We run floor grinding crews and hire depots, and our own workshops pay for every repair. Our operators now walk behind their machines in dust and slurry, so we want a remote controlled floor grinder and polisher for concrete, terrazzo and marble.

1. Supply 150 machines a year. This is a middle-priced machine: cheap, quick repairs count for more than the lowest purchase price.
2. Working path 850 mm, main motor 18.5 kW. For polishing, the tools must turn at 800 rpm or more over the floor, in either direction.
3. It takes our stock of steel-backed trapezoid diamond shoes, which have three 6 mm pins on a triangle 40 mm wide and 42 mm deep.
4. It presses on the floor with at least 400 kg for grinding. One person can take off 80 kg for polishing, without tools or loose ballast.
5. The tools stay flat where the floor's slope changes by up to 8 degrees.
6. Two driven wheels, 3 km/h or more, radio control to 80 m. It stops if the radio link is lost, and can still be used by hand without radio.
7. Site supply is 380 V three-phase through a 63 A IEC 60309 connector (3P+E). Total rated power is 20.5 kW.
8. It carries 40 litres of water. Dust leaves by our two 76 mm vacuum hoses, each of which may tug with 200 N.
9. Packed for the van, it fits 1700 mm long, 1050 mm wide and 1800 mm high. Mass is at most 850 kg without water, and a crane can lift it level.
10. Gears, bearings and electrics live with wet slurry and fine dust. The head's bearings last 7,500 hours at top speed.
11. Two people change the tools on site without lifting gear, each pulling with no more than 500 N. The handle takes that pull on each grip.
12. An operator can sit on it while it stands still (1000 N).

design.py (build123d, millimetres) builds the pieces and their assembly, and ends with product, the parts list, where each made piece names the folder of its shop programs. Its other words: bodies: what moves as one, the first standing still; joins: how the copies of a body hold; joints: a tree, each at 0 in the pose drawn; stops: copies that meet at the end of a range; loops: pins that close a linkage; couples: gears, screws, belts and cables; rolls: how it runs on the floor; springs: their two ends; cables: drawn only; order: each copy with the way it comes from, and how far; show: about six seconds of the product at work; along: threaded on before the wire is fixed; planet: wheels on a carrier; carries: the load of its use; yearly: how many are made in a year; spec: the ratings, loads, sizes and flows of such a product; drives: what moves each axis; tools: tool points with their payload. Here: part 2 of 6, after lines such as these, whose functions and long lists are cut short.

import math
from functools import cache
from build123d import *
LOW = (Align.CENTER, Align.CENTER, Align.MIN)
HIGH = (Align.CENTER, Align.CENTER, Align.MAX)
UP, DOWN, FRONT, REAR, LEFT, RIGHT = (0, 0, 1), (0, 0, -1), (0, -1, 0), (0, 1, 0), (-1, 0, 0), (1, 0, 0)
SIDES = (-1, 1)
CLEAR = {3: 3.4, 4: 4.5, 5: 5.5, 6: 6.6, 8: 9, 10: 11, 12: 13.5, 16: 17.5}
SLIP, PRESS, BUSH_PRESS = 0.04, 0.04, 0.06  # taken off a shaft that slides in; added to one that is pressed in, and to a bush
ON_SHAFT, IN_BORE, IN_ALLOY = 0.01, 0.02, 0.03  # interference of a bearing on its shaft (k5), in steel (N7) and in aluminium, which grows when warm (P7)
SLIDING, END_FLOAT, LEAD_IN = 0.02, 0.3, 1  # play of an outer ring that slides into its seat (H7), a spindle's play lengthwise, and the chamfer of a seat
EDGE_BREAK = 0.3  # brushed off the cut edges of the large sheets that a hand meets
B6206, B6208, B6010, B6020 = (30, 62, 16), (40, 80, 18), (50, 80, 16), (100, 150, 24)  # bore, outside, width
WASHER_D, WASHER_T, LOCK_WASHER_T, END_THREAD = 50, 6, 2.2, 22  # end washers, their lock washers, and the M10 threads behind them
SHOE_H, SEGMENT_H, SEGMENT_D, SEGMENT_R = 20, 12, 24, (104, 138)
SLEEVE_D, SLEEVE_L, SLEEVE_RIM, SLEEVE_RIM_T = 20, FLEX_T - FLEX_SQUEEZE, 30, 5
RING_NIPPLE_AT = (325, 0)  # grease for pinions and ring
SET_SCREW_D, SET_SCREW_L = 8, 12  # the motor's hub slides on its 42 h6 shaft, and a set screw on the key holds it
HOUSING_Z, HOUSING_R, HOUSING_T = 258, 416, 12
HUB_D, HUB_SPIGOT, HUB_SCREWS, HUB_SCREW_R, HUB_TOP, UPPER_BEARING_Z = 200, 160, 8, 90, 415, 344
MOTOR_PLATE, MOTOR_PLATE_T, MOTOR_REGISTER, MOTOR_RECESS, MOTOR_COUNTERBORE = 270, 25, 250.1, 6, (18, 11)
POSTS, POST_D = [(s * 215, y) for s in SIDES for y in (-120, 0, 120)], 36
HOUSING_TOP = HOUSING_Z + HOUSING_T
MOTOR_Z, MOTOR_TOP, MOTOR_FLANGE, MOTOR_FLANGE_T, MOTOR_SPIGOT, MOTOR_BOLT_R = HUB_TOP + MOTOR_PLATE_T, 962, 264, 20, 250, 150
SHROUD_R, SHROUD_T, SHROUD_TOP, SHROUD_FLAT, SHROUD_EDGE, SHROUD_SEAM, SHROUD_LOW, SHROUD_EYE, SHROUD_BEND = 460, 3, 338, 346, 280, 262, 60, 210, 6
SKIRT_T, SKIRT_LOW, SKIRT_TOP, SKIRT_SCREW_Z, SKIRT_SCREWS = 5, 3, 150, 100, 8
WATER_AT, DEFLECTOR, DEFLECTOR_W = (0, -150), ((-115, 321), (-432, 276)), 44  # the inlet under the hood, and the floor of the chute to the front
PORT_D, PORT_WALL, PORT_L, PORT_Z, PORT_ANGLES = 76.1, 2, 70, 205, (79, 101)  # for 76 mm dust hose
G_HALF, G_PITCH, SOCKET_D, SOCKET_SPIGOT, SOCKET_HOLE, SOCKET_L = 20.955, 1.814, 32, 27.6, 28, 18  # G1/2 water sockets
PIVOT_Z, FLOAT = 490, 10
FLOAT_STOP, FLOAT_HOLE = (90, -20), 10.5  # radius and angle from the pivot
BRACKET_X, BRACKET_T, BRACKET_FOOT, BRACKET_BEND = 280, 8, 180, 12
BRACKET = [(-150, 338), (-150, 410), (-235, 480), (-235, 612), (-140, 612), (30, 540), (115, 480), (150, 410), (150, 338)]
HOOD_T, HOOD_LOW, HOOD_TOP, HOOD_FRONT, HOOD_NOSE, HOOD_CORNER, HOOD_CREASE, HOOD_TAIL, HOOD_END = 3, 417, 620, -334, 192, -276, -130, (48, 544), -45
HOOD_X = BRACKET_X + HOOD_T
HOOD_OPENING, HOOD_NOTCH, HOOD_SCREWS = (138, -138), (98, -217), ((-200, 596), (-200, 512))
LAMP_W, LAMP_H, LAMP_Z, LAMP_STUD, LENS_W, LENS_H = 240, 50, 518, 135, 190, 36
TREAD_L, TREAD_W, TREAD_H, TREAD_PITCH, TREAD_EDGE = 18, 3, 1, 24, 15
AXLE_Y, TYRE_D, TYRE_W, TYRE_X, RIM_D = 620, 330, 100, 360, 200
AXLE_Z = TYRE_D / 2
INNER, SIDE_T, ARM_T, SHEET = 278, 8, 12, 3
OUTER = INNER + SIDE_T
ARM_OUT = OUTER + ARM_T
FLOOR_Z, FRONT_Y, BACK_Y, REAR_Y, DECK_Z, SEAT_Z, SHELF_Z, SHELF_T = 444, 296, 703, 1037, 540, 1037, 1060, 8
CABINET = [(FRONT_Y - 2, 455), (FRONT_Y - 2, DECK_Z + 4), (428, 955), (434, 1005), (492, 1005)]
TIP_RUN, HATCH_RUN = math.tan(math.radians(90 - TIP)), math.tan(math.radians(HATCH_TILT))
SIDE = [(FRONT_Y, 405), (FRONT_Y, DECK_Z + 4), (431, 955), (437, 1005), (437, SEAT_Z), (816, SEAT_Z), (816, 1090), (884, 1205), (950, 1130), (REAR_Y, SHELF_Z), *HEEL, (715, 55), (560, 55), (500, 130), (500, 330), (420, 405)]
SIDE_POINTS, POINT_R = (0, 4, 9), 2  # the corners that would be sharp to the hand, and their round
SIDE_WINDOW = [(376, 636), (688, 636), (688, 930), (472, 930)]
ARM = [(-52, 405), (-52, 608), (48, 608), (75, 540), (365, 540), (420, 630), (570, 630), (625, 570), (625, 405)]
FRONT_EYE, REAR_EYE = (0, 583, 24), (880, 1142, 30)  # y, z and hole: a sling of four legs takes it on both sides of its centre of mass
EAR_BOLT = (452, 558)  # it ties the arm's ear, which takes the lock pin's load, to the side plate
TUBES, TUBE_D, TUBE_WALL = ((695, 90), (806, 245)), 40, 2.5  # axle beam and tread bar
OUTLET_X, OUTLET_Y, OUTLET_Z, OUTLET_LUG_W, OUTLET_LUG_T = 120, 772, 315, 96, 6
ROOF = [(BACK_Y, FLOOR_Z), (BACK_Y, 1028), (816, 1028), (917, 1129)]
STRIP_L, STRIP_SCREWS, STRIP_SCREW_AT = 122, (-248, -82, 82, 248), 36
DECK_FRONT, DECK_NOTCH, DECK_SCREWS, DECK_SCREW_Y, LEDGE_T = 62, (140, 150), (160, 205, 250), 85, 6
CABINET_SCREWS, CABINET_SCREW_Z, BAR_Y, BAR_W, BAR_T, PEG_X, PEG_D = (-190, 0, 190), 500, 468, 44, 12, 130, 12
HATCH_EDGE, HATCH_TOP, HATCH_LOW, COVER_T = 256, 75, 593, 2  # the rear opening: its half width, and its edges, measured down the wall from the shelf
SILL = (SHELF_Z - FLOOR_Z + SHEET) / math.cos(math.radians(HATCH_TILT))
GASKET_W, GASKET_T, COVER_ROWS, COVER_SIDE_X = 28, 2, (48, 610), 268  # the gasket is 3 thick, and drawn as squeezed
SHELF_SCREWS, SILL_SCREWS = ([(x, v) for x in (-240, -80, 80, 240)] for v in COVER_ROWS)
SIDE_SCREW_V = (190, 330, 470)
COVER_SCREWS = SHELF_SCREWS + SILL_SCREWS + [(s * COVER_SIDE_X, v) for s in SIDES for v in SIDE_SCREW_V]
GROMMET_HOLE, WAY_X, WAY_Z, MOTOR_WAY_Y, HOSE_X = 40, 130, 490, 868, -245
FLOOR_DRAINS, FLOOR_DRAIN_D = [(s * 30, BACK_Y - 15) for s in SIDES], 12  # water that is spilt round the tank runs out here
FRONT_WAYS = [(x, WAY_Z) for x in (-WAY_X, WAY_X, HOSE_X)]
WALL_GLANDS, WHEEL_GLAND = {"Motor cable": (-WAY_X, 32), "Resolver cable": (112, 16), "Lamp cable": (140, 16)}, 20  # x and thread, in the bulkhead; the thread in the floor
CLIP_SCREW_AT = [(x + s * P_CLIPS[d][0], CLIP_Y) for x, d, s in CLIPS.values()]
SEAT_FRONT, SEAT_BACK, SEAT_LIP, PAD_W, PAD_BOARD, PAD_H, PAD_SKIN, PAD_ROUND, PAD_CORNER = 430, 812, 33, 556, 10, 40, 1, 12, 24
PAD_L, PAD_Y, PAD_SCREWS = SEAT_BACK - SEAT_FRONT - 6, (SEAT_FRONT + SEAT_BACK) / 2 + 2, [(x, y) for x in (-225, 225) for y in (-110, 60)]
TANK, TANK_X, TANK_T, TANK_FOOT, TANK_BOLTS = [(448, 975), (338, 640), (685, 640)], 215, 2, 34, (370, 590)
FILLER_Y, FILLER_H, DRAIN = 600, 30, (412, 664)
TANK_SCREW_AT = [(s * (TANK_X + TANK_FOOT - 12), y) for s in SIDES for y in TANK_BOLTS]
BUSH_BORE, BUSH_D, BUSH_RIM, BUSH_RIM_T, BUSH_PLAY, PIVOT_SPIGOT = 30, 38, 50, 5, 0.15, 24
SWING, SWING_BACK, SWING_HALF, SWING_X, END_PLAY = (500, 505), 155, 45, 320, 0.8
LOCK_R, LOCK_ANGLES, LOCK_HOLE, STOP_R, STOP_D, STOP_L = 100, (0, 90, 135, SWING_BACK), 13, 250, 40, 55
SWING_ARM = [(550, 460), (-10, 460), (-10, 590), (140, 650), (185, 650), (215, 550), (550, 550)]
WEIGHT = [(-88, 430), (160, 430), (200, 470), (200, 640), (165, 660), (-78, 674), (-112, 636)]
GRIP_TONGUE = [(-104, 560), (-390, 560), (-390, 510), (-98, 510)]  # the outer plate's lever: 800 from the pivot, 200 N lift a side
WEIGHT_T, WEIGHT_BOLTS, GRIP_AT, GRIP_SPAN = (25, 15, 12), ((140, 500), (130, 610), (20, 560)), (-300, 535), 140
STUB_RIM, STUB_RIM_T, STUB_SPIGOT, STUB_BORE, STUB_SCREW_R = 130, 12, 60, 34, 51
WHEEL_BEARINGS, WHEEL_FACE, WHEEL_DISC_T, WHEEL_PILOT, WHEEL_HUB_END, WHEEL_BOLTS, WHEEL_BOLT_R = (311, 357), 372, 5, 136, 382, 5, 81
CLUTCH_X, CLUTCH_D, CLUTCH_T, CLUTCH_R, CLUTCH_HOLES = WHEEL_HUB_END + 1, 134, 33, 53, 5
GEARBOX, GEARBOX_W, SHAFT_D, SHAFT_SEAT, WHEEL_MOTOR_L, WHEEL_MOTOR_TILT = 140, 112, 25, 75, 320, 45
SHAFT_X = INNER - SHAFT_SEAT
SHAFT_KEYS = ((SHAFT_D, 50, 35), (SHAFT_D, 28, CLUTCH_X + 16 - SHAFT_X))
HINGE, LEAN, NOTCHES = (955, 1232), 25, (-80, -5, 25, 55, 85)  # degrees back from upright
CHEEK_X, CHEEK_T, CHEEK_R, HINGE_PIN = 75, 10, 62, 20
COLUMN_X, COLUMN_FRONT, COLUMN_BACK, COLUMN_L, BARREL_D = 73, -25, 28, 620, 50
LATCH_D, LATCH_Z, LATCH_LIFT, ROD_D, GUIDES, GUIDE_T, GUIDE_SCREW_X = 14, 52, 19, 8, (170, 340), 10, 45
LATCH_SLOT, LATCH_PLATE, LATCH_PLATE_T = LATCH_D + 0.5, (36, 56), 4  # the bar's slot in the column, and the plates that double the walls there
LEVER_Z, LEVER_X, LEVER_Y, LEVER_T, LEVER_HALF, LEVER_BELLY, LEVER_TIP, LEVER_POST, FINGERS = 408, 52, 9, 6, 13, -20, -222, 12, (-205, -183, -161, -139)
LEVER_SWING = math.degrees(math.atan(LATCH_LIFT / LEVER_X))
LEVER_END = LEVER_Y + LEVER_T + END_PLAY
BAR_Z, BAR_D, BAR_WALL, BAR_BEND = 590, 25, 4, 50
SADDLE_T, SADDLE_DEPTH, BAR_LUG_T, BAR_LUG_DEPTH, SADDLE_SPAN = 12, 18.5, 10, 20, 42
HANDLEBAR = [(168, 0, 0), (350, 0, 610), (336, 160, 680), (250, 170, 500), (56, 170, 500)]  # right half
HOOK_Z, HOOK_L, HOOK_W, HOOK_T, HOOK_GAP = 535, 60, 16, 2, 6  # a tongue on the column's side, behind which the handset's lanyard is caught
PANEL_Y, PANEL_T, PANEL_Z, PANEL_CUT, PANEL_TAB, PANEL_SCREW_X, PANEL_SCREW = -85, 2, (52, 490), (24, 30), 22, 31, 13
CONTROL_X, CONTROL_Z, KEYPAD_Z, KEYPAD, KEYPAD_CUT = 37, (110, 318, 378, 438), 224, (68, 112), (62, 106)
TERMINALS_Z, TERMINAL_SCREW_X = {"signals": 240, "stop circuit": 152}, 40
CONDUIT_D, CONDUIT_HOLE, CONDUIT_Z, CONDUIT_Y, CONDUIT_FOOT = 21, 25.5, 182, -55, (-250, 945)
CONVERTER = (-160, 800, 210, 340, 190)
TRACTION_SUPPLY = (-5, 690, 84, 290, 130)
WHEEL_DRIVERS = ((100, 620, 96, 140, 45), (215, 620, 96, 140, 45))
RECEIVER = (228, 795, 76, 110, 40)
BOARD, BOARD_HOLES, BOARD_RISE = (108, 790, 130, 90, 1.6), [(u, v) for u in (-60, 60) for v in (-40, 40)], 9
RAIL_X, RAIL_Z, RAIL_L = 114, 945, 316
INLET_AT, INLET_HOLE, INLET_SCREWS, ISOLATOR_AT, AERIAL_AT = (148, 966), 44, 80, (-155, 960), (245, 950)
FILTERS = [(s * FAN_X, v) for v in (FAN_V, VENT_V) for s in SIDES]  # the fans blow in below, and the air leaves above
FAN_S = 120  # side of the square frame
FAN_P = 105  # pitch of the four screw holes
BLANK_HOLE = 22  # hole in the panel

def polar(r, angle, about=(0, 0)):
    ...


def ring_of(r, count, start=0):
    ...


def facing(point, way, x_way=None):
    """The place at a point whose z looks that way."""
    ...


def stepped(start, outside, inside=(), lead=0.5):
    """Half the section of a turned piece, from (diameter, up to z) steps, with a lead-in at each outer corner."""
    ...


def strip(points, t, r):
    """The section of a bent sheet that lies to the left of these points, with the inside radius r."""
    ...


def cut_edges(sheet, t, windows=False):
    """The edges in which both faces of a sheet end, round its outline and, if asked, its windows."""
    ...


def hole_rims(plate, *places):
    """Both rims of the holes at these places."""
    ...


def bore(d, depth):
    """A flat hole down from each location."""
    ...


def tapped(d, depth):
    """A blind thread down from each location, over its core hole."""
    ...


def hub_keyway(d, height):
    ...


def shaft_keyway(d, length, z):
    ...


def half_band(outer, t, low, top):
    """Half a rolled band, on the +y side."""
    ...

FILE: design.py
def make_hub():
    """Both outer rings slide in, so that the housing sinks over the carrier by its own weight while the teeth find their gaps."""
    top = HUB_TOP - HOUSING_Z
    with BuildPart() as hub:
        with BuildSketch(Plane.XZ):
            Polygon(*stepped(0, [(HUB_SPIGOT - SLIP, HOUSING_T), (HUB_D - 1, top), (HUB_SPIGOT - SLIP, top + 8)], [(B6020[1] + SLIDING, B6020[2]), (B6020[1] - 10, UPPER_BEARING_Z - HOUSING_Z), (B6020[1] + SLIDING, top + 8)], 1), align=None)
        revolve(axis=Axis.Z)
        for z, way in ((HOUSING_T, DOWN), (top, UP)):
            with Locations(*[facing((x, y, z), way) for x, y in ring_of(HUB_SCREW_R, HUB_SCREWS)]):
                tapped(10, 22)
    return hub.part


def make_bearing_spacer():
    height = UPPER_BEARING_Z - HOUSING_Z - B6020[2]
    with BuildPart() as spacer:
        with BuildSketch(Plane.XZ):
            Polygon(*stepped(0, [(112, height)], [(B6020[0] + 0.2, height)]), align=None)
        revolve(axis=Axis.Z)
    return spacer.part


def make_motor_plate():
    with BuildPart() as plate:
        with BuildSketch():
            RectangleRounded(MOTOR_PLATE, MOTOR_PLATE, 20)
        extrude(amount=MOTOR_PLATE_T)
        Hole(HUB_SPIGOT / 2)
        with Locations((0, 0, MOTOR_PLATE_T)):
            bore(MOTOR_REGISTER, MOTOR_RECESS)
            with PolarLocations(HUB_SCREW_R, HUB_SCREWS):
                bore(MOTOR_COUNTERBORE[0], MOTOR_RECESS + MOTOR_COUNTERBORE[1])
                Hole(CLEAR[10] / 2)
        with PolarLocations(MOTOR_BOLT_R, 4, 45):
            Hole(16 / 2)
    return plate.part


def make_post():
    height = SHROUD_TOP - SHROUD_T - HOUSING_TOP
    with BuildPart() as post:
        with BuildSketch(Plane.XZ):
            Polygon(*stepped(0, [(POST_D - 2, height)], [(CLEAR[12], height)]), align=None)
        revolve(axis=Axis.Z)
    return post.part


# Shroud, brackets and hood

SHROUD = [(SHROUD_R, SHROUD_SEAM), (SHROUD_R, SHROUD_EDGE), (SHROUD_FLAT, SHROUD_TOP), (SHROUD_EYE / 2, SHROUD_TOP)]
SKIRT_ANGLES = [360 * (k + 0.5) / SKIRT_SCREWS for k in range(SKIRT_SCREWS)]


def radial(r, angle, z):
    return facing((*polar(r, angle), z), (*polar(1, angle), 0), UP)


def make_shroud_top():
    with BuildPart() as top:
        with BuildSketch(Plane.XZ):
            add(strip(SHROUD, SHROUD_T, SHROUD_BEND))
        revolve(axis=Axis.Z)
        with Locations(*[(x, y, SHROUD_TOP) for x, y in POSTS]):
            bore(CLEAR[12], SHROUD_T)
        with Locations((*RING_NIPPLE_AT, SHROUD_TOP)):
            bore(BLANK_HOLE, SHROUD_T)  # for the grease gun
        with Locations((*WATER_AT, SHROUD_TOP)):
            bore(SOCKET_HOLE, SHROUD_T)  # water inlet
    return top.part


def make_front_band():
    with BuildPart() as band:
        add(half_band(SHROUD_R, SHROUD_T, SHROUD_LOW, SHROUD_SEAM))
        chamfer(band.edges().filter_by(GeomType.CIRCLE), EDGE_BREAK)
        with Locations(*[radial(SHROUD_R + 1, a, SKIRT_SCREW_Z) for a in SKIRT_ANGLES if a < 180]):
            bore(CLEAR[6], 10)
    return band.part


def make_rear_band():
    with BuildPart() as band:
        add(make_front_band())
        with Locations(*[radial(SHROUD_R + 1, a, PORT_Z) for a in PORT_ANGLES]):
            bore(PORT_D + 0.4, 12)  # dust ports
    return band.part


def make_skirt():
    with BuildPart() as skirt:
        add(half_band(SHROUD_R + SKIRT_T, SKIRT_T, SKIRT_LOW, SKIRT_TOP))
        with BuildSketch(*[radial(SHROUD_R + SKIRT_T + 1, a, SKIRT_SCREW_Z - SEGMENT_H / 2) for a in SKIRT_ANGLES if a < 180]):
            SlotCenterToCenter(SEGMENT_H, CLEAR[6])  # it is set higher as the tools wear
        extrude(amount=-10, mode=Mode.SUBTRACT)
    return skirt.part


CHUTE_RUN = Vector(0, *DEFLECTOR[1]) - Vector(0, *DEFLECTOR[0])
CHUTE = Plane((0, *DEFLECTOR[0]), x_dir=RIGHT, z_dir=CHUTE_RUN)


def make_water_deflector():
    """A chute under the shroud's top. It carries the water over the housing, and drops it ahead of the tools"""
    half, ceiling, rise = DEFLECTOR_W / 2, SHROUD_TOP - SHROUD_T, 60
    with BuildPart() as deflector:
        with BuildSketch(CHUTE):
            add(strip([(-half, rise), (-half, 0), (half, 0), (half, rise)], 2, 2))
        extrude(amount=CHUTE_RUN.length)
        with BuildSketch(Plane.YZ):  # its walls follow the shroud
            Polygon((0, ceiling), (8 - SHROUD_FLAT, ceiling), (-SHROUD_R, SHROUD_EDGE - 2 * SHROUD_T), (0, SHROUD_SEAM), align=None)
        extrude(amount=half, both=True, mode=Mode.INTERSECT)
    return deflector.part


def tube(d, wall, length):
    with BuildPart() as piece:
        with BuildSketch():
            Circle(d / 2)
            Circle(d / 2 - wall, mode=Mode.SUBTRACT)
        extrude(amount=length)
    return piece.part


def make_dust_port():
    return tube(PORT_D, PORT_WALL, PORT_L)


def make_water_socket():
    with BuildPart() as socket:
        with BuildSketch(Plane.XZ):
            Polygon(*stepped(-3, [(SOCKET_SPIGOT, 0), (SOCKET_D - 1, SOCKET_L)], [(G_HALF, SOCKET_L)]), align=None)
        revolve(axis=Axis.Z)
    return socket.part


FLOAT_PIN = polar(*FLOAT_STOP, (0, PIVOT_Z))


def make_right_bracket(brushed=True):
    with BuildPart() as bracket:
        with BuildSketch(Plane.XZ):
            add(strip([(BRACKET_FOOT, SHROUD_TOP), (BRACKET_X, SHROUD_TOP), (BRACKET_X, HOOD_TOP)], BRACKET_T, BRACKET_BEND))
        extrude(amount=300, both=True)
        with BuildSketch(Plane.YZ) as outline:
            Polygon(*BRACKET[::-1], align=None)
            fillet(outline.vertices().filter_by_position(Axis.Y, SHROUD_TOP + 1, HOOD_TOP), 15)
        extrude(amount=2 * BRACKET_X, mode=Mode.INTERSECT)
        with Locations(*[(x, y, SHROUD_TOP + BRACKET_T) for x, y in POSTS]):
            bore(CLEAR[12], BRACKET_T)
        with BuildSketch(Plane.YZ.offset(BRACKET_X)):
            for places, d in (([(0, PIVOT_Z)], PIVOT_SPIGOT), ([FLOAT_PIN], FLOAT_HOLE), (HOOD_SCREWS, 10)):
                with Locations(*places):
                    Circle(d / 2)
        extrude(amount=-BRACKET_T, mode=Mode.SUBTRACT)
        if brushed:
            chamfer(cut_edges(bracket.part, BRACKET_T), EDGE_BREAK)
    return bracket.part


def make_left_bracket(brushed=True):
    with BuildPart() as bracket:
        add(mirror(make_right_bracket(brushed), Plane.YZ, mode=Mode.PRIVATE))
    return bracket.part


HOOD = [(-HOOD_X, HOOD_END), (-HOOD_X, HOOD_CORNER), (-HOOD_NOSE, HOOD_FRONT), (HOOD_NOSE, HOOD_FRONT), (HOOD_X, HOOD_CORNER), (HOOD_X, HOOD_END)]
HOOD_SLOPE = [HOOD_TAIL, (HOOD_CREASE, HOOD_TOP), (HOOD_FRONT - 10, HOOD_TOP)]


def make_hood_wall(brushed=True):
    with BuildPart() as wall:
        with BuildSketch(Plane.XY.offset(HOOD_LOW)):
            add(strip(HOOD, HOOD_T, 4))
        extrude(amount=HOOD_TOP - HOOD_T - HOOD_LOW)
        with BuildSketch(Plane.YZ):
            add(strip(HOOD_SLOPE, HOOD_T, 4))
            Polygon(HOOD_TAIL, (HOOD_TAIL[0], HOOD_TOP), (HOOD_CREASE - 5, HOOD_TOP), (HOOD_CREASE, HOOD_TOP - 1), (HOOD_TAIL[0] - 1, HOOD_TAIL[1] - 1), align=None)
            with Locations(*HOOD_SCREWS):
                Circle(CLEAR[10] / 2)
        extrude(amount=HOOD_X, both=True, mode=Mode.SUBTRACT)
        with BuildSketch(Plane.XZ.offset(-HOOD_FRONT)), Locations((0, LAMP_Z)):
            RectangleRounded(LAMP_W, LAMP_H, 3)
            with GridLocations(2 * LAMP_STUD, 0, 2, 1):
                Circle(6 / 2)
        extrude(amount=-HOOD_T, mode=Mode.SUBTRACT)
        if brushed:
            chamfer(cut_edges(wall.part, HOOD_T), EDGE_BREAK)
    return wall.part


def chequer(first, rows, fits):
    """(x, y, angle) of the bars, in rows from y = first, wherever fits(|x|, y)."""
    reach = int((INNER - TREAD_EDGE + 2) / TREAD_PITCH)
    return [(i * TREAD_PITCH, first + j * TREAD_PITCH, 45 - 90 * ((i + j) % 2)) for j in range(rows) for i in range(-reach, reach + 1) if fits(abs(i) * TREAD_PITCH, first + j * TREAD_PITCH)]


@cache
def tread_bar():
    with BuildPart() as bar:
        with BuildSketch():
            SlotOverall(TREAD_L + 2 * TREAD_H, TREAD_W + 2 * TREAD_H)
        extrude(amount=TREAD_H, taper=45)
    return bar.part


def emboss(face, bars):
    """Presses the bars up out of a sheet whose top lies at this place."""
    for z, mode in ((0, Mode.ADD), (-SHEET, Mode.SUBTRACT)):
        add([face * Pos(x, y, z) * Rot(0, 0, angle) * tread_bar() for x, y, angle in bars], clean=False, mode=mode)

HOOD_CHAMFER = (HOOD_CORNER - HOOD_FRONT) / (HOOD_X - HOOD_NOSE)
HOOD_TREAD = chequer(HOOD_FRONT + TREAD_EDGE, 8, lambda x, y: y >= HOOD_FRONT + TREAD_EDGE + max(0, x + TREAD_EDGE / 2 - HOOD_NOSE) * HOOD_CHAMFER and (x > HOOD_NOTCH[0] + TREAD_EDGE or y < HOOD_NOTCH[1] - TREAD_EDGE))
TAIL_TREAD = chequer(TREAD_PITCH, 7, lambda x, y: x > HOOD_OPENING[0] + TREAD_EDGE)  # down the slope from the crease


def make_hood_top(chequered=True, brushed=True):
    with BuildPart() as top:
        with BuildSketch(Plane.YZ):
            add(strip(HOOD_SLOPE, HOOD_T, 4))
        extrude(amount=HOOD_X + 1, both=True)
        with BuildSketch() as plan:
            Polygon((-HOOD_X, 100), *HOOD[1:-1], (HOOD_X, 100), align=None)
            fillet(plan.vertices().filter_by_position(Axis.Y, HOOD_FRONT, HOOD_CORNER), 4 + HOOD_T)
            for half, y in (HOOD_OPENING, HOOD_NOTCH):
                with Locations((0, y)):
                    RectangleRounded(2 * half, 400, 6, align=(Align.CENTER, Align.MIN), mode=Mode.SUBTRACT)
        extrude(amount=HOOD_TOP, mode=Mode.INTERSECT)
        if brushed:
            chamfer(cut_edges(top.part, HOOD_T), EDGE_BREAK)
        if chequered:
            emboss(Pos(0, 0, HOOD_TOP), HOOD_TREAD)
            emboss(facing((0, HOOD_CREASE, HOOD_TOP), (0, HOOD_TOP - HOOD_TAIL[1], HOOD_TAIL[0] - HOOD_CREASE), RIGHT), TAIL_TREAD)
    return top.part


# The chassis. Its upright plates are drawn flat, in the machine's y and z.

FRONT_STOP = (SWING[0] - STOP_R, SWING[1] - SWING_HALF - STOP_D / 2)
REAR_STOP = polar(SWING_HALF + STOP_D / 2, 90 - SWING_BACK, polar(STOP_R, 180 - SWING_BACK, SWING))
GEARBOX_SCREW_AT = ring_of(STUB_SCREW_R, 4, 45)
STUB_SCREW_AT = ring_of(STUB_SCREW_R, 4, 45 - WHEEL_MOTOR_TILT)
MOTOR_WAYS = [(s * (INNER - GEARBOX_W / 2), MOTOR_WAY_Y) for s in SIDES]
BAR_TOP = CABINET[-1][1] - 2
BAR_SCREW_AT = [(BAR_Y + s * 11, BAR_TOP - BAR_T / 2) for s in SIDES]
HATCH = facing((0, REAR_Y, SHELF_Z), (0, 1, -HATCH_RUN), LEFT)


def on_hatch(x, v, out=0):
    """A place on the cabinet's rear wall, v down from the shelf."""
    return HATCH * Pos(-x, -v, out)


def down_hatch(v):
    return tuple(on_hatch(0, v).position)[1:]


def make_side_plate(brushed=True):
    with BuildPart() as plate:
        with BuildSketch() as outline:
            Polygon(*SIDE[::-1], align=None)
            fillet(outline.vertices().sort_by(Axis.Y)[-1], 40)
            fillet(outline.vertices().filter_by_position(Axis.Y, 0, FLOOR_Z).filter_by_position(Axis.X, SWING[0], REAR_Y), 25)
            fillet([corner for corner in outline.vertices() if any(math.dist((corner.X, corner.Y), SIDE[k]) < 0.01 for k in SIDE_POINTS)], POINT_R)
        extrude(amount=SIDE_T)
        with Locations(REAR_EYE[:2]):
            Hole(REAR_EYE[2] / 2)
        with BuildSketch() as windows:
            Polygon(*SIDE_WINDOW, align=None)
            fillet(windows.vertices(), 16)
            for places, d in ((TUBES, TUBE_D + 0.4), ([REAR_STOP], STOP_D + 0.3), (BAR_SCREW_AT, CLEAR[6]), ([SWING], 60), ([EAR_BOLT], CLEAR[16]), ([(AXLE_Y, AXLE_Z)], STUB_SPIGOT + 0.3)):
                with Locations(*places):
                    Circle(d / 2)
            with Locations((AXLE_Y, AXLE_Z)), Locations(*STUB_SCREW_AT):
                Circle(CLEAR[10] / 2)
        extrude(amount=SIDE_T, mode=Mode.SUBTRACT)
        if brushed:
            chamfer(cut_edges(plate.part, SIDE_T, windows=True) + hole_rims(plate.part, REAR_EYE[:2]), EDGE_BREAK)
    return plate.part


def make_chassis_arm(brushed=True):
    locks = [polar(LOCK_R, 180 - a, SWING) for a in LOCK_ANGLES]
    with BuildPart() as arm:
        with BuildSketch() as outline:
            Polygon(*ARM[::-1], align=None)
            fillet(outline.vertices(), 38)
            for places, d in (([(0, PIVOT_Z)], BUSH_D), ([FRONT_EYE[:2]], FRONT_EYE[2]), ([SWING], BUSH_BORE + 0.3), ([EAR_BOLT], CLEAR[16]), ([FRONT_STOP], STOP_D + 0.3), (locks, LOCK_HOLE)):
                with Locations(*places):
                    Circle(d / 2, mode=Mode.SUBTRACT)
            reach = FLOAT - math.degrees(0.5 / FLOAT_STOP[0])  # the slot's ends stop the head's float
            SlotArc(CenterArc((0, PIVOT_Z), FLOAT_STOP[0], FLOAT_STOP[1] - reach, 2 * reach, mode=Mode.PRIVATE), SLEEVE_D + 1, mode=Mode.SUBTRACT)
        extrude(amount=ARM_T)
        if brushed:
            chamfer(cut_edges(arm.part, ARM_T, windows=True) + hole_rims(arm.part, FRONT_EYE[:2], *locks), EDGE_BREAK)
    return arm.part


def make_cross_tube():
    return tube(TUBE_D, TUBE_WALL, 2 * OUTER)


def make_floor(brushed=True):
    with BuildPart() as floor:
        with BuildSketch(Plane.YZ):
            add(strip([(FRONT_Y, DECK_Z - 10), (FRONT_Y, FLOOR_Z - SHEET), down_hatch(SILL), down_hatch(HATCH_LOW)], SHEET, 4))
        extrude(amount=INNER, both=True)
        with Locations((0, 0, FLOOR_Z)):
            with Locations(*MOTOR_WAYS):
                bore(WHEEL_GLAND + 0.4, SHEET)
            with Locations(*TANK_SCREW_AT):
                bore(CLEAR[6], SHEET)
            with Locations(*CLIP_SCREW_AT):
                bore(CLEAR[5], SHEET)
            with Locations(*FLOOR_DRAINS):
                bore(FLOOR_DRAIN_D, SHEET)
        for places, d in ((FRONT_WAYS, GROMMET_HOLE), ([(x, CABINET_SCREW_Z) for x in CABINET_SCREWS], CLEAR[6])):
            with Locations(*[facing((x, FRONT_Y, z), FRONT) for x, z in places]):
                bore(d, SHEET)
        with Locations(*[on_hatch(x, v) for x, v in SILL_SCREWS]):
            bore(CLEAR[6], SHEET)
        if brushed:
            chamfer(cut_edges(floor.part, SHEET), EDGE_BREAK)
    return floor.part


def make_outlet_lug():
    """It hangs a dust outlet under the floor"""
    with BuildPart() as lug:
        with BuildSketch() as outline:
            with Locations((0, -OUTLET_LUG_W / 2)):
                Rectangle(OUTLET_LUG_W, FLOOR_Z - SHEET - OUTLET_Z + OUTLET_LUG_W / 2, align=(Align.CENTER, Align.MIN))
            fillet(outline.vertices().group_by(Axis.Y)[0], 40)
            Circle((PORT_D + 0.3) / 2, mode=Mode.SUBTRACT)
        extrude(amount=OUTLET_LUG_T)
    return lug.part


def on_back(x, z):
    """A place on the bulkhead's rear face."""
    return facing((x, BACK_Y, z), REAR, LEFT)


def unit_screws(x, z, width, height, depth):
    """Where a unit's mounting ears are drilled: two screws, or four on a wide one."""
    return [(x + u, z + s * (height / 2 + 8)) for u in ((0,) if width < 150 else (25 - width / 2, width / 2 - 25)) for s in SIDES]


UNIT_SCREW_AT = [p for unit in (CONVERTER, TRACTION_SUPPLY, *WHEEL_DRIVERS, RECEIVER) for p in unit_screws(*unit)]
RAIL_SCREW_AT = [(RAIL_X + s * (RAIL_L / 2 - 30), RAIL_Z) for s in SIDES]
STANDOFF_AT = [(BOARD[0] + u, BOARD[1] + v) for u, v in BOARD_HOLES]
SLOPE = facing((0, *ROOF[-1]), (0, -1, 1), RIGHT) * Pos(0, 0, SHEET)  # the top edge of the bulkhead's sloping face


def make_bulkhead(brushed=True):
    with BuildPart() as bulkhead:
        with BuildSketch(Plane.YZ):
            add(strip(ROOF, SHEET, 4))
        extrude(amount=INNER, both=True)
        for places, d in (*[([(x, WAY_Z)], size + 0.4) for x, size in WALL_GLANDS.values()], (UNIT_SCREW_AT + RAIL_SCREW_AT, CLEAR[5]), (STANDOFF_AT, 4.2)):
            with Locations(*[on_back(x, z) for x, z in places]):
                bore(d, SHEET)
        with Locations(*[SLOPE * Pos(x, -STRIP_SCREW_AT) for x in STRIP_SCREWS]):
            bore(CLEAR[6], SHEET)
        if brushed:
            chamfer(cut_edges(bulkhead.part, SHEET), EDGE_BREAK)
    return bulkhead.part


def make_gloss_strip(brushed=True):
    with BuildPart() as cover:
        with BuildSketch():
            with Locations((0, -4)):
                RectangleRounded(2 * INNER - 2, STRIP_L, 3, align=(Align.CENTER, Align.MAX))
            with Locations(*[(x, -STRIP_SCREW_AT) for x in STRIP_SCREWS]):
                Circle(CLEAR[6] / 2, mode=Mode.SUBTRACT)
        extrude(amount=2)
        if brushed:
            chamfer(cut_edges(cover.part, 2), EDGE_BREAK)
    return cover.part


def make_shelf(brushed=True):
    """It carries the handle, the inlet and the isolator"""
    with BuildPart() as shelf:
        with BuildSketch(Plane.YZ):
            add(strip([down_hatch(HATCH_TOP), (REAR_Y, SHELF_Z), (ROOF[-1][0] - ROOF[-1][1] + SHELF_Z, SHELF_Z)], SHELF_T, 12))
        extrude(amount=INNER, both=True)
        with Locations((0, 0, SHELF_Z)):
            for place, d in ((INLET_AT, INLET_HOLE), (ISOLATOR_AT, 22.5), (AERIAL_AT, 12), (CONDUIT_FOOT, 25)):
                with Locations(place):
                    bore(d, SHELF_T)
            with Locations(INLET_AT), GridLocations(INLET_SCREWS, INLET_SCREWS, 2, 2):
                bore(5, SHELF_T)
        with Locations(*[on_hatch(x, v) for x, v in SHELF_SCREWS]):
            bore(6, SHELF_T)
        if brushed:
            chamfer(cut_edges(shelf.part, SHELF_T), EDGE_BREAK)
    return shelf.part


def make_cover_rail():
    """With the shelf's flange and the floor's sill, two of them frame the rear opening"""
    with BuildPart() as rail:
        with BuildSketch():
            with Locations((HATCH_EDGE, -HATCH_TOP)):
                Rectangle(INNER - HATCH_EDGE, HATCH_LOW - HATCH_TOP, align=(Align.MIN, Align.MAX))
            with Locations(*[(COVER_SIDE_X, -v) for v in SIDE_SCREW_V]):
                Circle(6 / 2, mode=Mode.SUBTRACT)
        extrude(amount=LEDGE_T)
    return rail.part


def cover_outline(t):
    with BuildPart() as sheet:
        with BuildSketch():
            with Locations((0, -sum(COVER_ROWS) / 2)):
                RectangleRounded(2 * (HATCH_EDGE + GASKET_W), COVER_ROWS[1] - COVER_ROWS[0] + GASKET_W, 6)
            with Locations(*[(x, -v) for x, v in COVER_SCREWS]):
                Circle(CLEAR[6] / 2, mode=Mode.SUBTRACT)
        extrude(amount=t)
    return sheet.part


def make_cover_gasket():
    with BuildPart() as gasket:
        add(cover_outline(GASKET_T))
        with BuildSketch(), Locations((0, -sum(COVER_ROWS) / 2)):
            RectangleRounded(2 * HATCH_EDGE, COVER_ROWS[1] - COVER_ROWS[0] - GASKET_W, 3)
        extrude(amount=GASKET_T, mode=Mode.SUBTRACT)
    return gasket.part


def make_rear_cover(brushed=True):
    """Each of its four openings has a louvred filter"""
    with BuildPart() as cover:
        add(cover_outline(COVER_T))
        with BuildSketch(), Locations(*[(x, -v) for x, v in FILTERS]):
            Circle(FAN_S / 2 - 4)
            with GridLocations(FAN_P, FAN_P, 2, 2):
                Circle(CLEAR[4] / 2)
        extrude(amount=COVER_T, mode=Mode.SUBTRACT)
        if brushed:
            chamfer(cut_edges(cover.part, COVER_T), EDGE_BREAK)
    return cover.part


def make_deck_ledge():
    """Welded inside the right arm, or turned over for the left"""
    with BuildPart() as ledge:
        with BuildSketch():
            Polygon((DECK_NOTCH[0] + 4, DECK_SCREW_Y - 19), (OUTER, DECK_SCREW_Y - 19), (OUTER, FRONT_Y - 8), (OUTER - 35, FRONT_Y - 8), (OUTER - 60, DECK_SCREW_Y + 19), (DECK_NOTCH[0] + 4, DECK_SCREW_Y + 19), align=None)
            with Locations(*[(x, DECK_SCREW_Y) for x in DECK_SCREWS]):
                Circle(6 / 2, mode=Mode.SUBTRACT)
        extrude(amount=LEDGE_T)
    return ledge.part


DECK_TREAD = chequer(DECK_SCREW_Y + TREAD_PITCH, 8, lambda x, y: x > DECK_NOTCH[0] + TREAD_EDGE or y > DECK_NOTCH[1] + TREAD_EDGE)


def make_rear_deck(chequered=True, brushed=True):
    with BuildPart() as deck:
        with BuildSketch():
            with Locations((0, DECK_FRONT)):
                RectangleRounded(2 * INNER + 4, FRONT_Y - 3 - DECK_FRONT, 3, align=(Align.CENTER, Align.MIN))
            with Locations((0, DECK_NOTCH[1])):
                RectangleRounded(2 * DECK_NOTCH[0], 200, 10, align=(Align.CENTER, Align.MAX), mode=Mode.SUBTRACT)
            with Locations(*[(s * x, DECK_SCREW_Y) for s in SIDES for x in DECK_SCREWS]):
                Circle(CLEAR[6] / 2, mode=Mode.SUBTRACT)
        extrude(amount=SHEET)
        if brushed:
            chamfer(cut_edges(deck.part, SHEET), EDGE_BREAK)
        if chequered:
            emboss(Pos(0, 0, SHEET), DECK_TREAD)
    return deck.part


def make_cabinet_front(brushed=True):
    with BuildPart() as front:
        with BuildSketch(Plane.YZ):
            add(strip(CABINET[::-1], 2, 3))
        extrude(amount=INNER - 0.5, both=True)
        for places, d in (([(x, CABINET_SCREW_Z) for x in CABINET_SCREWS], CLEAR[6]), (FRONT_WAYS, GROMMET_HOLE + 12)):
            with Locations(*[facing((x, FRONT_Y - 2, z), FRONT) for x, z in places]):
                bore(d, 2)
        for places, d in ((CABINET_SCREWS, CLEAR[6]), ((-PEG_X, PEG_X), PEG_D + 3)):
            with Locations(*[(x, BAR_Y, BAR_TOP + 2) for x in places]):
                bore(d, 2)
        if brushed:
            chamfer(cut_edges(front.part, 2), EDGE_BREAK)
    return front.part


def make_seat_bar():
    with BuildPart() as bar:
        with BuildSketch():
            Rectangle(2 * INNER, BAR_W)
            for places, d in ((CABINET_SCREWS, 6), ((-PEG_X, PEG_X), PEG_D + 1)):
                with Locations(*[(x, 0) for x in places]):
                    Circle(d / 2, mode=Mode.SUBTRACT)
        extrude(amount=-BAR_T)
        with Locations(*[facing((s * INNER, y - BAR_Y, z - BAR_TOP), (s, 0, 0)) for s in SIDES for y, z in BAR_SCREW_AT]):
            tapped(6, 14)
    return bar.part



def make_seat_tray(brushed=True):
    with BuildPart() as tray:
        with BuildSketch(Plane.YZ):
            add(strip([(SEAT_BACK, SEAT_Z + SHEET), (SEAT_FRONT, SEAT_Z + SHEET), (SEAT_FRONT, SEAT_Z + SHEET - SEAT_LIP)], SHEET, 3))
        extrude(amount=OUTER - 2, both=True)
        for places, d in (([(s * PEG_X, BAR_Y) for s in SIDES], 8.2), ([(x, PAD_Y + y) for x, y in PAD_SCREWS], CLEAR[4])):
            with Locations(*[(x, y, SEAT_Z + SHEET) for x, y in places]):
                bore(d, SHEET)
        if brushed:
            chamfer(cut_edges(tray.part, SHEET), EDGE_BREAK)
    return tray.part


def make_seat_peg():
    with BuildPart() as peg:
        with BuildSketch(Plane.XZ):
            Polygon(*stepped(-55, [(PEG_D, 0), (8, SHEET - 0.5)], lead=1), align=None)
        revolve(axis=Axis.Z)
    return peg.part


def pad(inset, low, top):
    """The cushion's body, that far inside its skin."""
    with BuildPart() as body:
        with BuildSketch(Plane.XY.offset(low)):
            RectangleRounded(PAD_W - 2 * inset, PAD_L - 2 * inset, PAD_CORNER - inset)
        extrude(amount=top - low)
        if top > PAD_BOARD:
            fillet(body.edges().group_by(Axis.Z)[-1], PAD_ROUND + PAD_SKIN - inset)
    return body.part


def make_seat_board():
    with BuildPart() as board:
        add(pad(PAD_SKIN, 0, PAD_BOARD))
        with Locations(*PAD_SCREWS):
            Hole(3 / 2)
    return board.part


def make_seat_foam():
    with BuildPart() as foam:
        add(pad(PAD_SKIN, PAD_BOARD, PAD_H - PAD_SKIN))
    return foam.part


def make_seat_cover():
    with BuildPart() as cover:
        add(pad(0, 0, PAD_H))
        add(pad(PAD_SKIN, -1, PAD_H - PAD_SKIN), mode=Mode.SUBTRACT)
    return cover.part


# The water tank


def make_tank_shell():
    with BuildPart() as shell:
        with BuildSketch(Plane.YZ):
            add(strip(TANK, TANK_T, 3))
        extrude(amount=TANK_X, both=True)
    return shell.part


def make_tank_top():
    (front, high), _, (back, low) = TANK
    with BuildPart() as top:
        with BuildSketch(Plane.YZ):
            add(strip([(back, low + TANK_T), (back, high + TANK_T), (front - 1, high + TANK_T)], TANK_T, 3))
        extrude(amount=TANK_X, both=True)
        with Locations((0, FILLER_Y, high + TANK_T)):
            bore(PORT_D - 2 * PORT_WALL, TANK_T)
    return top.part


def make_right_tank_end():
    (top_y, top), (low_y, low), (back, _) = TANK
    with BuildPart() as end:
        with BuildSketch(Plane.XZ):
            add(strip([(TANK_X, top + 10), (TANK_X, FLOOR_Z), (TANK_X + TANK_FOOT, FLOOR_Z)], TANK_T, 3))
        extrude(amount=back + 10, both=True)
        with BuildSketch(Plane.YZ):
            Polygon((low_y - 5, FLOOR_Z), (back + 4, FLOOR_Z), (back + 4, top + 6), (top_y - 3, top + 6), (low_y - 5, low), align=None)
        extrude(amount=INNER, mode=Mode.INTERSECT)
        with Locations(*[(x, y, FLOOR_Z + TANK_T) for x, y in TANK_SCREW_AT if x > 0]):
            bore(CLEAR[6], TANK_T)
    return end.part


def make_left_tank_end():
    with BuildPart() as end:
        add(mirror(make_right_tank_end(), Plane.YZ, mode=Mode.PRIVATE))
        with Locations(facing((-TANK_X - TANK_T, *DRAIN), LEFT)):
            bore(SOCKET_HOLE, TANK_T)
    return end.part


def make_filler_neck():
    return tube(PORT_D, PORT_WALL, FILLER_H)


# Pivots and weights


def make_bush():
    with BuildPart() as bush:
        with BuildSketch(Plane.XZ):
            Polygon(*stepped(-BUSH_RIM_T, [(BUSH_RIM - 1, 0), (BUSH_D + BUSH_PRESS, ARM_T)], [(BUSH_BORE, ARM_T)]), align=None)
        revolve(axis=Axis.Z)
    return bush.part


def make_pivot_pin():
    """A bolt draws it against the head's bracket"""
    neck = ARM_OUT + END_PLAY - BRACKET_X
    with BuildPart() as pin:
        with BuildSketch(Plane.XZ):
            Polygon(*stepped(1 - BRACKET_T, [(PIVOT_SPIGOT - SLIP, 0), (BUSH_BORE - BUSH_PLAY, neck), (BUSH_RIM - 1, neck + 6)], [(12.5, neck + 6)]), align=None)
        revolve(axis=Axis.Z)
    return pin.part


def make_swing_pin():
    end = SWING_X + ARM_T + END_PLAY - ARM_OUT
    with BuildPart() as pin:
        with BuildSketch(Plane.XZ):
            Polygon(*stepped(-ARM_T, [(BUSH_BORE, 0), (BUSH_RIM - 1, SWING_X - BUSH_RIM_T - ARM_OUT), (BUSH_BORE - BUSH_PLAY, end)]), align=None)
        revolve(axis=Axis.Z)
        with Locations((0, 0, end)):
            tapped(10, END_THREAD)
    return pin.part


def make_swing_stop():
    with BuildPart() as stop:
        with BuildSketch(Plane.XZ):
            Polygon(*stepped(0, [(STOP_D, STOP_L)], lead=2), align=None)
        revolve(axis=Axis.Z)
    return stop.part


def make_swing_arm(brushed=True):
    with BuildPart() as arm:
        with BuildSketch() as outline:
            Polygon(*SWING_ARM[::-1], align=None)
            fillet(outline.vertices().group_by(Axis.X)[-1], SWING_HALF - 1)
            fillet(outline.vertices().filter_by_position(Axis.X, -100, 300), 12)
            for places, d in (([SWING], BUSH_D), ([polar(LOCK_R, 180, SWING)], 20), (WEIGHT_BOLTS, CLEAR[10])):
                with Locations(*places):
                    Circle(d / 2, mode=Mode.SUBTRACT)
        extrude(amount=ARM_T)
        if brushed:
            chamfer(cut_edges(arm.part, ARM_T), EDGE_BREAK)
    return arm.part


GRIP_SCREW_AT = [(GRIP_AT[0] + s * GRIP_SPAN / 2, GRIP_AT[1]) for s in SIDES]


def weight_plate(t, bolt_hole, grip_hole, brushed=True):
    with BuildPart() as plate:
        with BuildSketch() as outline:
            Polygon(*WEIGHT, *(GRIP_TONGUE if grip_hole else ()), align=None)
            fillet(outline.vertices(), 12)
            with Locations(*WEIGHT_BOLTS):
                Circle(bolt_hole / 2, mode=Mode.SUBTRACT)
            if grip_hole:
                with Locations(*GRIP_SCREW_AT):
                    Circle(grip_hole / 2, mode=Mode.SUBTRACT)
        extrude(amount=t)
        if brushed:
            chamfer(cut_edges(plate.part, t), EDGE_BREAK)
    return plate.part


def make_inner_weight(brushed=True):
    return weight_plate(WEIGHT_T[0], CLEAR[10], 0, brushed)


def make_middle_weight(brushed=True):
    return weight_plate(WEIGHT_T[1], CLEAR[10], 0, brushed)


def make_outer_weight(brushed=True):
    return weight_plate(WEIGHT_T[2], 10, CLEAR[8], brushed)


# The wheels: the hub runs on a hollow stub, and a pull pin in the clutch disc drives it


def make_stub_axle():
    groove = WHEEL_BEARINGS[1] + B6010[2] - OUTER
    with BuildPart() as stub:
        with BuildSketch(Plane.XZ):  # the groove takes a circlip DIN 471 50 x 2
            Polygon(*stepped(2 - SIDE_T, [(STUB_SPIGOT, 0), (STUB_RIM - 2, STUB_RIM_T), (57, WHEEL_BEARINGS[0] - OUTER), (B6010[0] + ON_SHAFT, groove + 7)], [(STUB_BORE, groove + 7)], 1), align=None)
            with Locations((47 / 2, groove)):
                Rectangle(3, 2.15, align=(Align.MIN, Align.MIN), mode=Mode.SUBTRACT)
        revolve(axis=Axis.Z)
        with Locations(*STUB_SCREW_AT):
            Hole(CLEAR[10] / 2)
    return stub.part


def make_wheel_hub():
    face, end = WHEEL_FACE - WHEEL_BEARINGS[0], WHEEL_HUB_END - WHEEL_BEARINGS[0]
    with BuildPart() as hub:
        with BuildSketch(Plane.XZ):
            Polygon(*stepped(0, [(98, face - 14), (2 * WHEEL_BOLT_R + 24, face), (WHEEL_PILOT - 0.2, end)], [(B6010[1] - IN_BORE, B6010[2]), (B6010[1] - 7, WHEEL_BEARINGS[1] - WHEEL_BEARINGS[0]), (B6010[1] - IN_BORE, end)], 1), align=None)
        revolve(axis=Axis.Z)
        with PolarLocations(WHEEL_BOLT_R, WHEEL_BOLTS, 180 / WHEEL_BOLTS):
            Hole(10 / 2)
        with Locations((0, 0, end)), PolarLocations(CLUTCH_R, CLUTCH_HOLES):
            bore(LOCK_HOLE, 15)
    return hub.part


def make_drive_shaft():
    length = CLUTCH_X + CLUTCH_T - 1 - SHAFT_X
    with BuildPart() as shaft:
        with BuildSketch(Plane.XZ):
            Polygon(*stepped(0, [(SHAFT_D - SLIP, SHAFT_SEAT), (32, CLUTCH_X - SHAFT_X), (SHAFT_D - SLIP, length)]), align=None)
        revolve(axis=Axis.Z)
        for key in SHAFT_KEYS:
            extrude(shaft_keyway(*key), 8, mode=Mode.SUBTRACT)
        with Locations(facing((0, 0, 0), DOWN), (0, 0, length)):
            tapped(10, END_THREAD)
    return shaft.part


def make_clutch_disc():
    with BuildPart() as disc:
        with BuildSketch(Plane.XZ):
            Polygon(*stepped(0, [(CLUTCH_D, CLUTCH_T)], [(SHAFT_D, CLUTCH_T)]), align=None)
        revolve(axis=Axis.Z)
        hub_keyway(SHAFT_D, CLUTCH_T)
        with Locations((CLUTCH_R, 0)):
            Hole(20 / 2)  # M20 x 1.5
    return disc.part


# The handle


def make_cheek():
    """Drawn about the hinge. Its horns end the column's swing."""
    foot, horn = SHELF_Z - HINGE[1], CHEEK_R + LATCH_LIFT
    with BuildPart() as cheek:
        with BuildSketch():
            Circle(CHEEK_R)
            Polygon((-30, foot), (58, foot), (58, -20), (-56, -20), (-30, -85), align=None)
            for angle, s in ((NOTCHES[0], 1), (NOTCHES[-1], -1)):
                with Locations(Rot(0, 0, 90 - angle)), Locations((horn / 2, s * (LATCH_D / 2 + 8.3))):
                    RectangleRounded(horn, 16, 4)
            with Locations(*[Rot(0, 0, 90 - a) for a in NOTCHES]), Locations((LATCH_Z + 20, 0)):
                SlotCenterToCenter(40, LATCH_D + 0.6, mode=Mode.SUBTRACT)
            Circle((HINGE_PIN + 0.25) / 2, mode=Mode.SUBTRACT)
        extrude(amount=CHEEK_T)
    return cheek.part


def make_hinge_pin():
    """It ends just inside the cheeks' outer faces, so that its washers bear on the cheeks and it doesn't turn."""
    half = CHEEK_X + CHEEK_T - 0.3
    with BuildPart() as pin:
        with BuildSketch(Plane.XZ):
            Polygon(*stepped(-half, [(HINGE_PIN, half)], lead=1), align=None)
        revolve(axis=Axis.Z)
        with Locations((0, 0, half), facing((0, 0, -half), DOWN)):
            tapped(8, 18)
    return pin.part


def make_barrel():
    half = COLUMN_X - SHEET
    with BuildPart() as barrel:
        with BuildSketch(Plane.XZ):
            Polygon(*stepped(-half, [(BARREL_D, half)], [(HINGE_PIN + 0.25, half)]), align=None)
        revolve(axis=Axis.Z)
    return barrel.part


PANEL_SCREW_AT = [(s * PANEL_SCREW_X, z) for z in (PANEL_Z[0] - PANEL_SCREW, PANEL_Z[1] + PANEL_SCREW) for s in SIDES]


def make_column(brushed=True):
    with BuildPart() as column:
        with BuildSketch(Plane.XY.offset(COLUMN_FRONT)):
            add(strip([(-COLUMN_X, COLUMN_BACK), (-COLUMN_X, COLUMN_FRONT), (COLUMN_X, COLUMN_FRONT), (COLUMN_X, COLUMN_BACK)], SHEET, 3))
        extrude(amount=COLUMN_L - COLUMN_FRONT)
        with BuildSketch(Plane.YZ):  # the side walls end round the barrel
            Polygon((COLUMN_FRONT, COLUMN_FRONT), (COLUMN_BACK, COLUMN_FRONT), (COLUMN_BACK, 0), (COLUMN_FRONT + 7, 0), (COLUMN_FRONT + 7, 14), (COLUMN_FRONT, 14), align=None)
            Circle(-COLUMN_FRONT - 7, mode=Mode.SUBTRACT)
            Circle((HINGE_PIN + 0.5) / 2)
            with Locations((0, LATCH_Z + LATCH_LIFT / 2)):
                SlotCenterToCenter(LATCH_LIFT, LATCH_SLOT, rotation=90)
            with Locations((COLUMN_BACK, BAR_Z)):
                SlotCenterToCenter(2 * COLUMN_BACK, BAR_D + 1)
        extrude(amount=COLUMN_X, both=True, mode=Mode.SUBTRACT)
        low, top = LEVER_BELLY - 0.5, LEVER_HALF / math.cos(math.radians(LEVER_SWING)) + (COLUMN_X + LEVER_X) * LATCH_LIFT / LEVER_X
        with Locations((-COLUMN_X, LEVER_Y - 1, LEVER_Z + low)):  # the notch stops the lever both ways
            Box(2 * SHEET + 2, COLUMN_BACK, top - low, align=(Align.CENTER, Align.MIN, Align.MIN), mode=Mode.SUBTRACT)
        with BuildSketch(Plane.XZ.offset(-COLUMN_FRONT)):
            with Locations(*PANEL_SCREW_AT):
                Circle(CLEAR[5] / 2)
            with Locations(*[(s * TERMINAL_SCREW_X, z) for z in TERMINALS_Z.values() for s in SIDES]):
                Circle(2.5 / 2)
            with Locations((LEVER_X, LEVER_Z)):
                Circle(10.2 / 2)
            with Locations((0, COLUMN_L)):
                SlotCenterToCenter(2 * (COLUMN_L - BAR_Z), CLEAR[8], rotation=90)
        extrude(amount=-SHEET, mode=Mode.SUBTRACT)
        with Locations(facing((COLUMN_X, 0, HOOK_Z), RIGHT)):
            bore(CLEAR[5], SHEET)
        if brushed:
            chamfer(cut_edges(column.part, SHEET), EDGE_BREAK)
    return column.part


def make_latch_plate():
    """Fillet-welded inside each wall of the column, with a gauge through the slots, so that the latch bar bears on both"""
    with BuildPart() as plate:
        with BuildSketch():
            RectangleRounded(*LATCH_PLATE, 4)
            SlotCenterToCenter(LATCH_LIFT, LATCH_SLOT, rotation=90, mode=Mode.SUBTRACT)
        extrude(amount=LATCH_PLATE_T)
    return plate.part


def make_lanyard_hook():
    with BuildPart() as hook:
        with BuildSketch():
            with Locations(((HOOK_L - HOOK_W) / 2, 0)):
                SlotOverall(HOOK_L, HOOK_W)
            Circle(CLEAR[5] / 2, mode=Mode.SUBTRACT)
        extrude(amount=HOOK_T)
    return hook.part


def make_rod_guide():
    half, front = COLUMN_X - SHEET, COLUMN_FRONT + SHEET
    with BuildPart() as guide:
        with BuildSketch() as outline:
            Polygon((-half, front), (half, front), (half, COLUMN_BACK), (-half, COLUMN_BACK), align=None)
            chamfer(outline.vertices().group_by(Axis.Y)[0], 5)
            Circle(CLEAR[ROD_D] / 2, mode=Mode.SUBTRACT)
        extrude(amount=GUIDE_T)
        with Locations(*[facing((s * GUIDE_SCREW_X, COLUMN_BACK, GUIDE_T / 2), REAR) for s in SIDES]):
            tapped(5, 12)
    return guide.part


COLUMN_SCREW_AT = [(s * GUIDE_SCREW_X, z + GUIDE_T / 2) for z in GUIDES for s in SIDES]


def make_column_cover(brushed=True):
    with BuildPart() as cover:
        with BuildSketch():
            with Locations((0, 40)):
                RectangleRounded(2 * COLUMN_X, BAR_Z - 80, 4, align=(Align.CENTER, Align.MIN))
            with Locations(*COLUMN_SCREW_AT):
                Circle(CLEAR[5] / 2, mode=Mode.SUBTRACT)
        extrude(amount=2)
        if brushed:
            chamfer(cut_edges(cover.part, 2), EDGE_BREAK)
    return cover.part


def make_latch_bar():
    half = CHEEK_X + CHEEK_T + 1
    with BuildPart() as bar:
        with BuildSketch(Plane.XZ):
            Polygon(*stepped(-half, [(LATCH_D, half)], lead=1), align=None)
        revolve(axis=Axis.Z)
        with Locations(facing((LATCH_D, 0, 0), RIGHT)):
            bore(8, 2 * LATCH_D)
    return bar.part


ROD_LOW, ROD_TOP, ROD_THREADS = LATCH_Z - LATCH_D / 2, LEVER_Z + 8, (30, 20)


def make_latch_rod():
    """M8 at both ends"""
    length = ROD_TOP - ROD_LOW
    with BuildPart() as rod:
        Cylinder(8 / 2, length, align=LOW)
        chamfer(rod.edges().filter_by(GeomType.CIRCLE), 0.5)
    return rod.part


def make_rod_pin():
    """Its nose runs in the lever's slot"""
    with BuildPart() as pin:
        with BuildSketch(Plane.XZ):
            Polygon(*stepped(-LEVER_Y, [(15, LEVER_Y - 0.5), (8, LEVER_Y + LEVER_T + 2)]), align=None)
        revolve(axis=Axis.Z)
        with Locations(facing((10, 0, 0), RIGHT)):
            bore(8, 20)
    return pin.part


def make_lever_post():
    with BuildPart() as post:
        with BuildSketch(Plane.XZ):
            Polygon(*stepped(COLUMN_FRONT + 0.5, [(10, COLUMN_FRONT + SHEET), (19, LEVER_Y), (LEVER_POST - 0.2, LEVER_END)]), align=None)
        revolve(axis=Axis.Z)
        with Locations((0, 0, LEVER_END)):
            tapped(6, 12)
    return post.part


def make_lever():
    """Drawn about the rod, in the column's x and z."""
    with BuildPart() as lever:
        with BuildSketch() as outline:
            Polygon((LEVER_TIP, -8), (-120, -8), (-70, LEVER_BELLY), (-20, -LEVER_HALF), (LEVER_X + LEVER_HALF, -LEVER_HALF), (LEVER_X + LEVER_HALF, LEVER_HALF), (LEVER_TIP, LEVER_HALF), align=None)
            fillet(outline.vertices(), 8)
            with Locations(*[(x, -LEVER_HALF) for x in FINGERS]):
                Circle(10, mode=Mode.SUBTRACT)
            with Locations((LEVER_X, 0)):
                Circle((LEVER_POST + 0.1) / 2, mode=Mode.SUBTRACT)
            with Locations((-2, 0)):
                SlotCenterToCenter(6, 8.4, mode=Mode.SUBTRACT)
        extrude(amount=LEVER_T)
    return lever.part


def bar_block(t, depth, screw_hole, seat):
    """A block that lies toward -y of the handlebar's axis"""
    with BuildPart() as block:
        with BuildSketch():
            Rectangle(2 * (COLUMN_L - BAR_Z), depth, align=(Align.CENTER, Align.MAX))
            Circle(seat / 2, mode=Mode.SUBTRACT)
        extrude(amount=t)
        with Locations(*[facing((s * SADDLE_SPAN / 2, 0, t / 2), REAR) for s in SIDES]):
            bore(screw_hole, depth)
    return block.part


def make_bar_saddle():
    """Welded inside the column's side wall."""
    return bar_block(SADDLE_T, SADDLE_DEPTH, 6, BAR_D + 0.6)


def make_bar_lug():
    """Welded to the handlebar, and screwed down on its saddle."""
    return bar_block(BAR_LUG_T, BAR_LUG_DEPTH, CLEAR[6], BAR_D + 0.2)


BAR_POINTS = [Vector(-x, y, z) for x, y, z in HANDLEBAR[::-1]] + [Vector(p) for p in HANDLEBAR]


def bent_tube(points, outside, inside):
    with BuildPart() as piece:
        with BuildLine() as path:
            last = points[0]
            for a, b, c in zip(points, points[1:], points[2:]):
                come, go = (b - a).normalized(), (c - b).normalized()
                back = BAR_BEND * math.tan(math.radians(come.get_angle(go)) / 2)
                Line(last, b - come * back)
                last = TangentArc(b - come * back, b + go * back, tangent=come) @ 1
            Line(last, points[-1])
        with BuildSketch(Plane(points[0], z_dir=points[1] - points[0])):
            Circle(outside / 2)
            Circle(inside / 2, mode=Mode.SUBTRACT)
        sweep(path=path.line)
    return piece.part


def make_handlebar():
    with BuildPart() as bar:
        add(bent_tube(BAR_POINTS, BAR_D, BAR_D - 2 * BAR_WALL))
        with Locations(facing((0, BAR_D, 0), REAR)):
            bore(8.5, 2 * BAR_D)  # for the cross screw
    return bar.part


def make_cross_spacer():
    """Between the column and the handlebar, on the cross screw"""
    length = -COLUMN_FRONT - SHEET - BAR_D / 2
    with BuildPart() as spacer:
        with BuildSketch(Plane.XZ):
            Polygon(*stepped(0, [(18, length)], [(8.5, length)]), align=None)
        revolve(axis=Axis.Z)
    return spacer.part


def make_panel(brushed=True):
    """Drawn in the column's frame. The end caps close it."""
    (low, top), (cut_x, cut_z) = PANEL_Z, PANEL_CUT
    with BuildPart() as panel:
        with BuildSketch(Plane.XY.offset(low + cut_z + 2)):
            add(strip([(-COLUMN_X, COLUMN_FRONT - 0.5), (-COLUMN_X, PANEL_Y), (COLUMN_X, PANEL_Y), (COLUMN_X, COLUMN_FRONT - 0.5)], PANEL_T, 2))
        extrude(amount=top - low - 2 * cut_z - 4)
        face = Plane.XZ.offset(-PANEL_Y)
        with BuildSketch(face):
            for z, s in ((low, 1), (top, -1)):
                Polygon(*[(s * x, z + s * rise) for x, rise in ((cut_x - COLUMN_X, 0), (COLUMN_X - cut_x, 0), (COLUMN_X - 5, cut_z - 6), (COLUMN_X - 5, cut_z + 2), (5 - COLUMN_X, cut_z + 2), (5 - COLUMN_X, cut_z - 6))], align=None)
        extrude(amount=-PANEL_T)
        with BuildSketch(face):
            with Locations(*[(s * CONTROL_X, z) for s in SIDES for z in CONTROL_Z[:2]], (-CONTROL_X, CONTROL_Z[3])):
                Circle(22.3 / 2)
            with Locations(*[(s * CONTROL_X, CONTROL_Z[2]) for s in SIDES]):
                Circle(7.3 / 2)
                with Locations((7.8, 0)):
                    Circle(3 / 2)
            with Locations((CONTROL_X, CONTROL_Z[3])):
                Circle(12.3 / 2)
            with Locations(*[(s * CONTROL_X, CONTROL_Z[row] + 11) for s, row in ((-1, 0), (1, 0), (1, 1), (-1, 3))]):
                Rectangle(3.4, 4.2)  # keys the buttons and the selector
            with Locations((0, KEYPAD_Z)):
                Rectangle(*KEYPAD_CUT)
        extrude(amount=-PANEL_T, mode=Mode.SUBTRACT)
        with Locations(facing((-COLUMN_X, CONDUIT_Y, CONDUIT_Z), LEFT)):
            bore(CONDUIT_HOLE, PANEL_T)
        if brushed:
            chamfer(cut_edges(panel.part, PANEL_T), EDGE_BREAK)
    return panel.part


def make_panel_end():
    """The lower end cap, about the panel's end; the upper one is the same, turned round."""
    (cut_x, cut_z), flat = PANEL_CUT, COLUMN_X - PANEL_CUT[0]
    with BuildPart() as end:
        with BuildSketch(Plane.XZ.offset(-COLUMN_FRONT + 5)):
            add(strip([(-COLUMN_X, cut_z), (-flat, 0), (flat, 0), (COLUMN_X, cut_z)], PANEL_T, 2))
        extrude(amount=COLUMN_FRONT - PANEL_Y - PANEL_T - 5)
        with BuildSketch(Plane.YZ):
            add(strip([(COLUMN_FRONT, -PANEL_TAB), (COLUMN_FRONT, PANEL_T), (COLUMN_FRONT - 6, PANEL_T)], PANEL_T, 2))
        extrude(amount=flat - 5, both=True)
        with Locations(*[facing((s * PANEL_SCREW_X, COLUMN_FRONT, -PANEL_SCREW), REAR) for s in SIDES]):
            bore(CLEAR[5], PANEL_T)
    return end.part


def make_controller_board():
    with BuildPart() as board:
        with BuildSketch():
            RectangleRounded(*BOARD[2:4], 3)
            with Locations(*BOARD_HOLES):
                Circle(3.2 / 2, mode=Mode.SUBTRACT)
        extrude(amount=BOARD[4])
    return board.part


# Standard parts

HEADS = {
    "ISO4762": {4: (7, 4, 3), 5: (8.5, 5, 4), 6: (10, 6, 5), 8: (13, 8, 6), 10: (16, 10, 8), 12: (18, 12, 10), 16: (24, 16, 14)},
    "ISO7380": {4: (7.6, 2.2, 2.5), 5: (9.5, 2.75, 3), 6: (10.5, 3.3, 4), 8: (14, 4.4, 5)},
    "ISO4017": {6: (10, 4, 0), 8: (13, 5.3, 0), 10: (16, 6.4, 0), 12: (18, 7.5, 0)},
    "ISO10642": {5: (11.2, 3.1, 3)},
    "ISO7045": {2.5: (5, 2.1, 1.3), 3: (5.6, 2.4, 1.5)},
    "TAPPING": {3.9: (7.4, 3.2, 2)},
}  # head across, head high, socket


@cache
def make_screw(standard, d, length):
    across, high, socket = HEADS[standard][d]
    with BuildPart() as screw:
        Cylinder(d / 2, length, align=HIGH)
        chamfer(screw.edges().group_by(Axis.Z)[0], min(0.6, 0.12 * d))
        if standard == "ISO4017":
            with BuildSketch():
                RegularPolygon(across / 2, 6, major_radius=False)
            extrude(amount=high)
        elif standard == "ISO10642":
            Cone(d / 2, across / 2, high, align=HIGH)
        else:
            Cylinder(across / 2, high, align=LOW)
            fillet(screw.edges().group_by(Axis.Z)[-1], (0.1 if standard == "ISO4762" else 0.8) * high)
        if socket:
            with BuildSketch(Plane.XY.offset(0 if standard == "ISO10642" else high)):
                RegularPolygon(socket / 2, 6, major_radius=False)
            extrude(amount=-0.55 * high, mode=Mode.SUBTRACT)
    return screw.part


def make_set_screw():
    with BuildPart() as screw:
        Cylinder(SET_SCREW_D / 2, SET_SCREW_L, align=HIGH)
        chamfer(screw.edges().group_by(Axis.Z)[0], 0.6)
        with BuildSketch():
            RegularPolygon(SET_SCREW_D / 4, 6, major_radius=False)
        extrude(amount=-0.4 * SET_SCREW_L, mode=Mode.SUBTRACT)
    return screw.part


def make_nut(d, across, high):
    with BuildPart() as nut:
        with BuildSketch():
            RegularPolygon(across / 2, 6, major_radius=False)
            Circle(d / 2, mode=Mode.SUBTRACT)
        extrude(amount=high)
    return nut.part


WELD_NUTS = {5: (8, 5, 15.5), 6: (10, 7, 18.5)}  # ISO 21670: across flats, height, flange
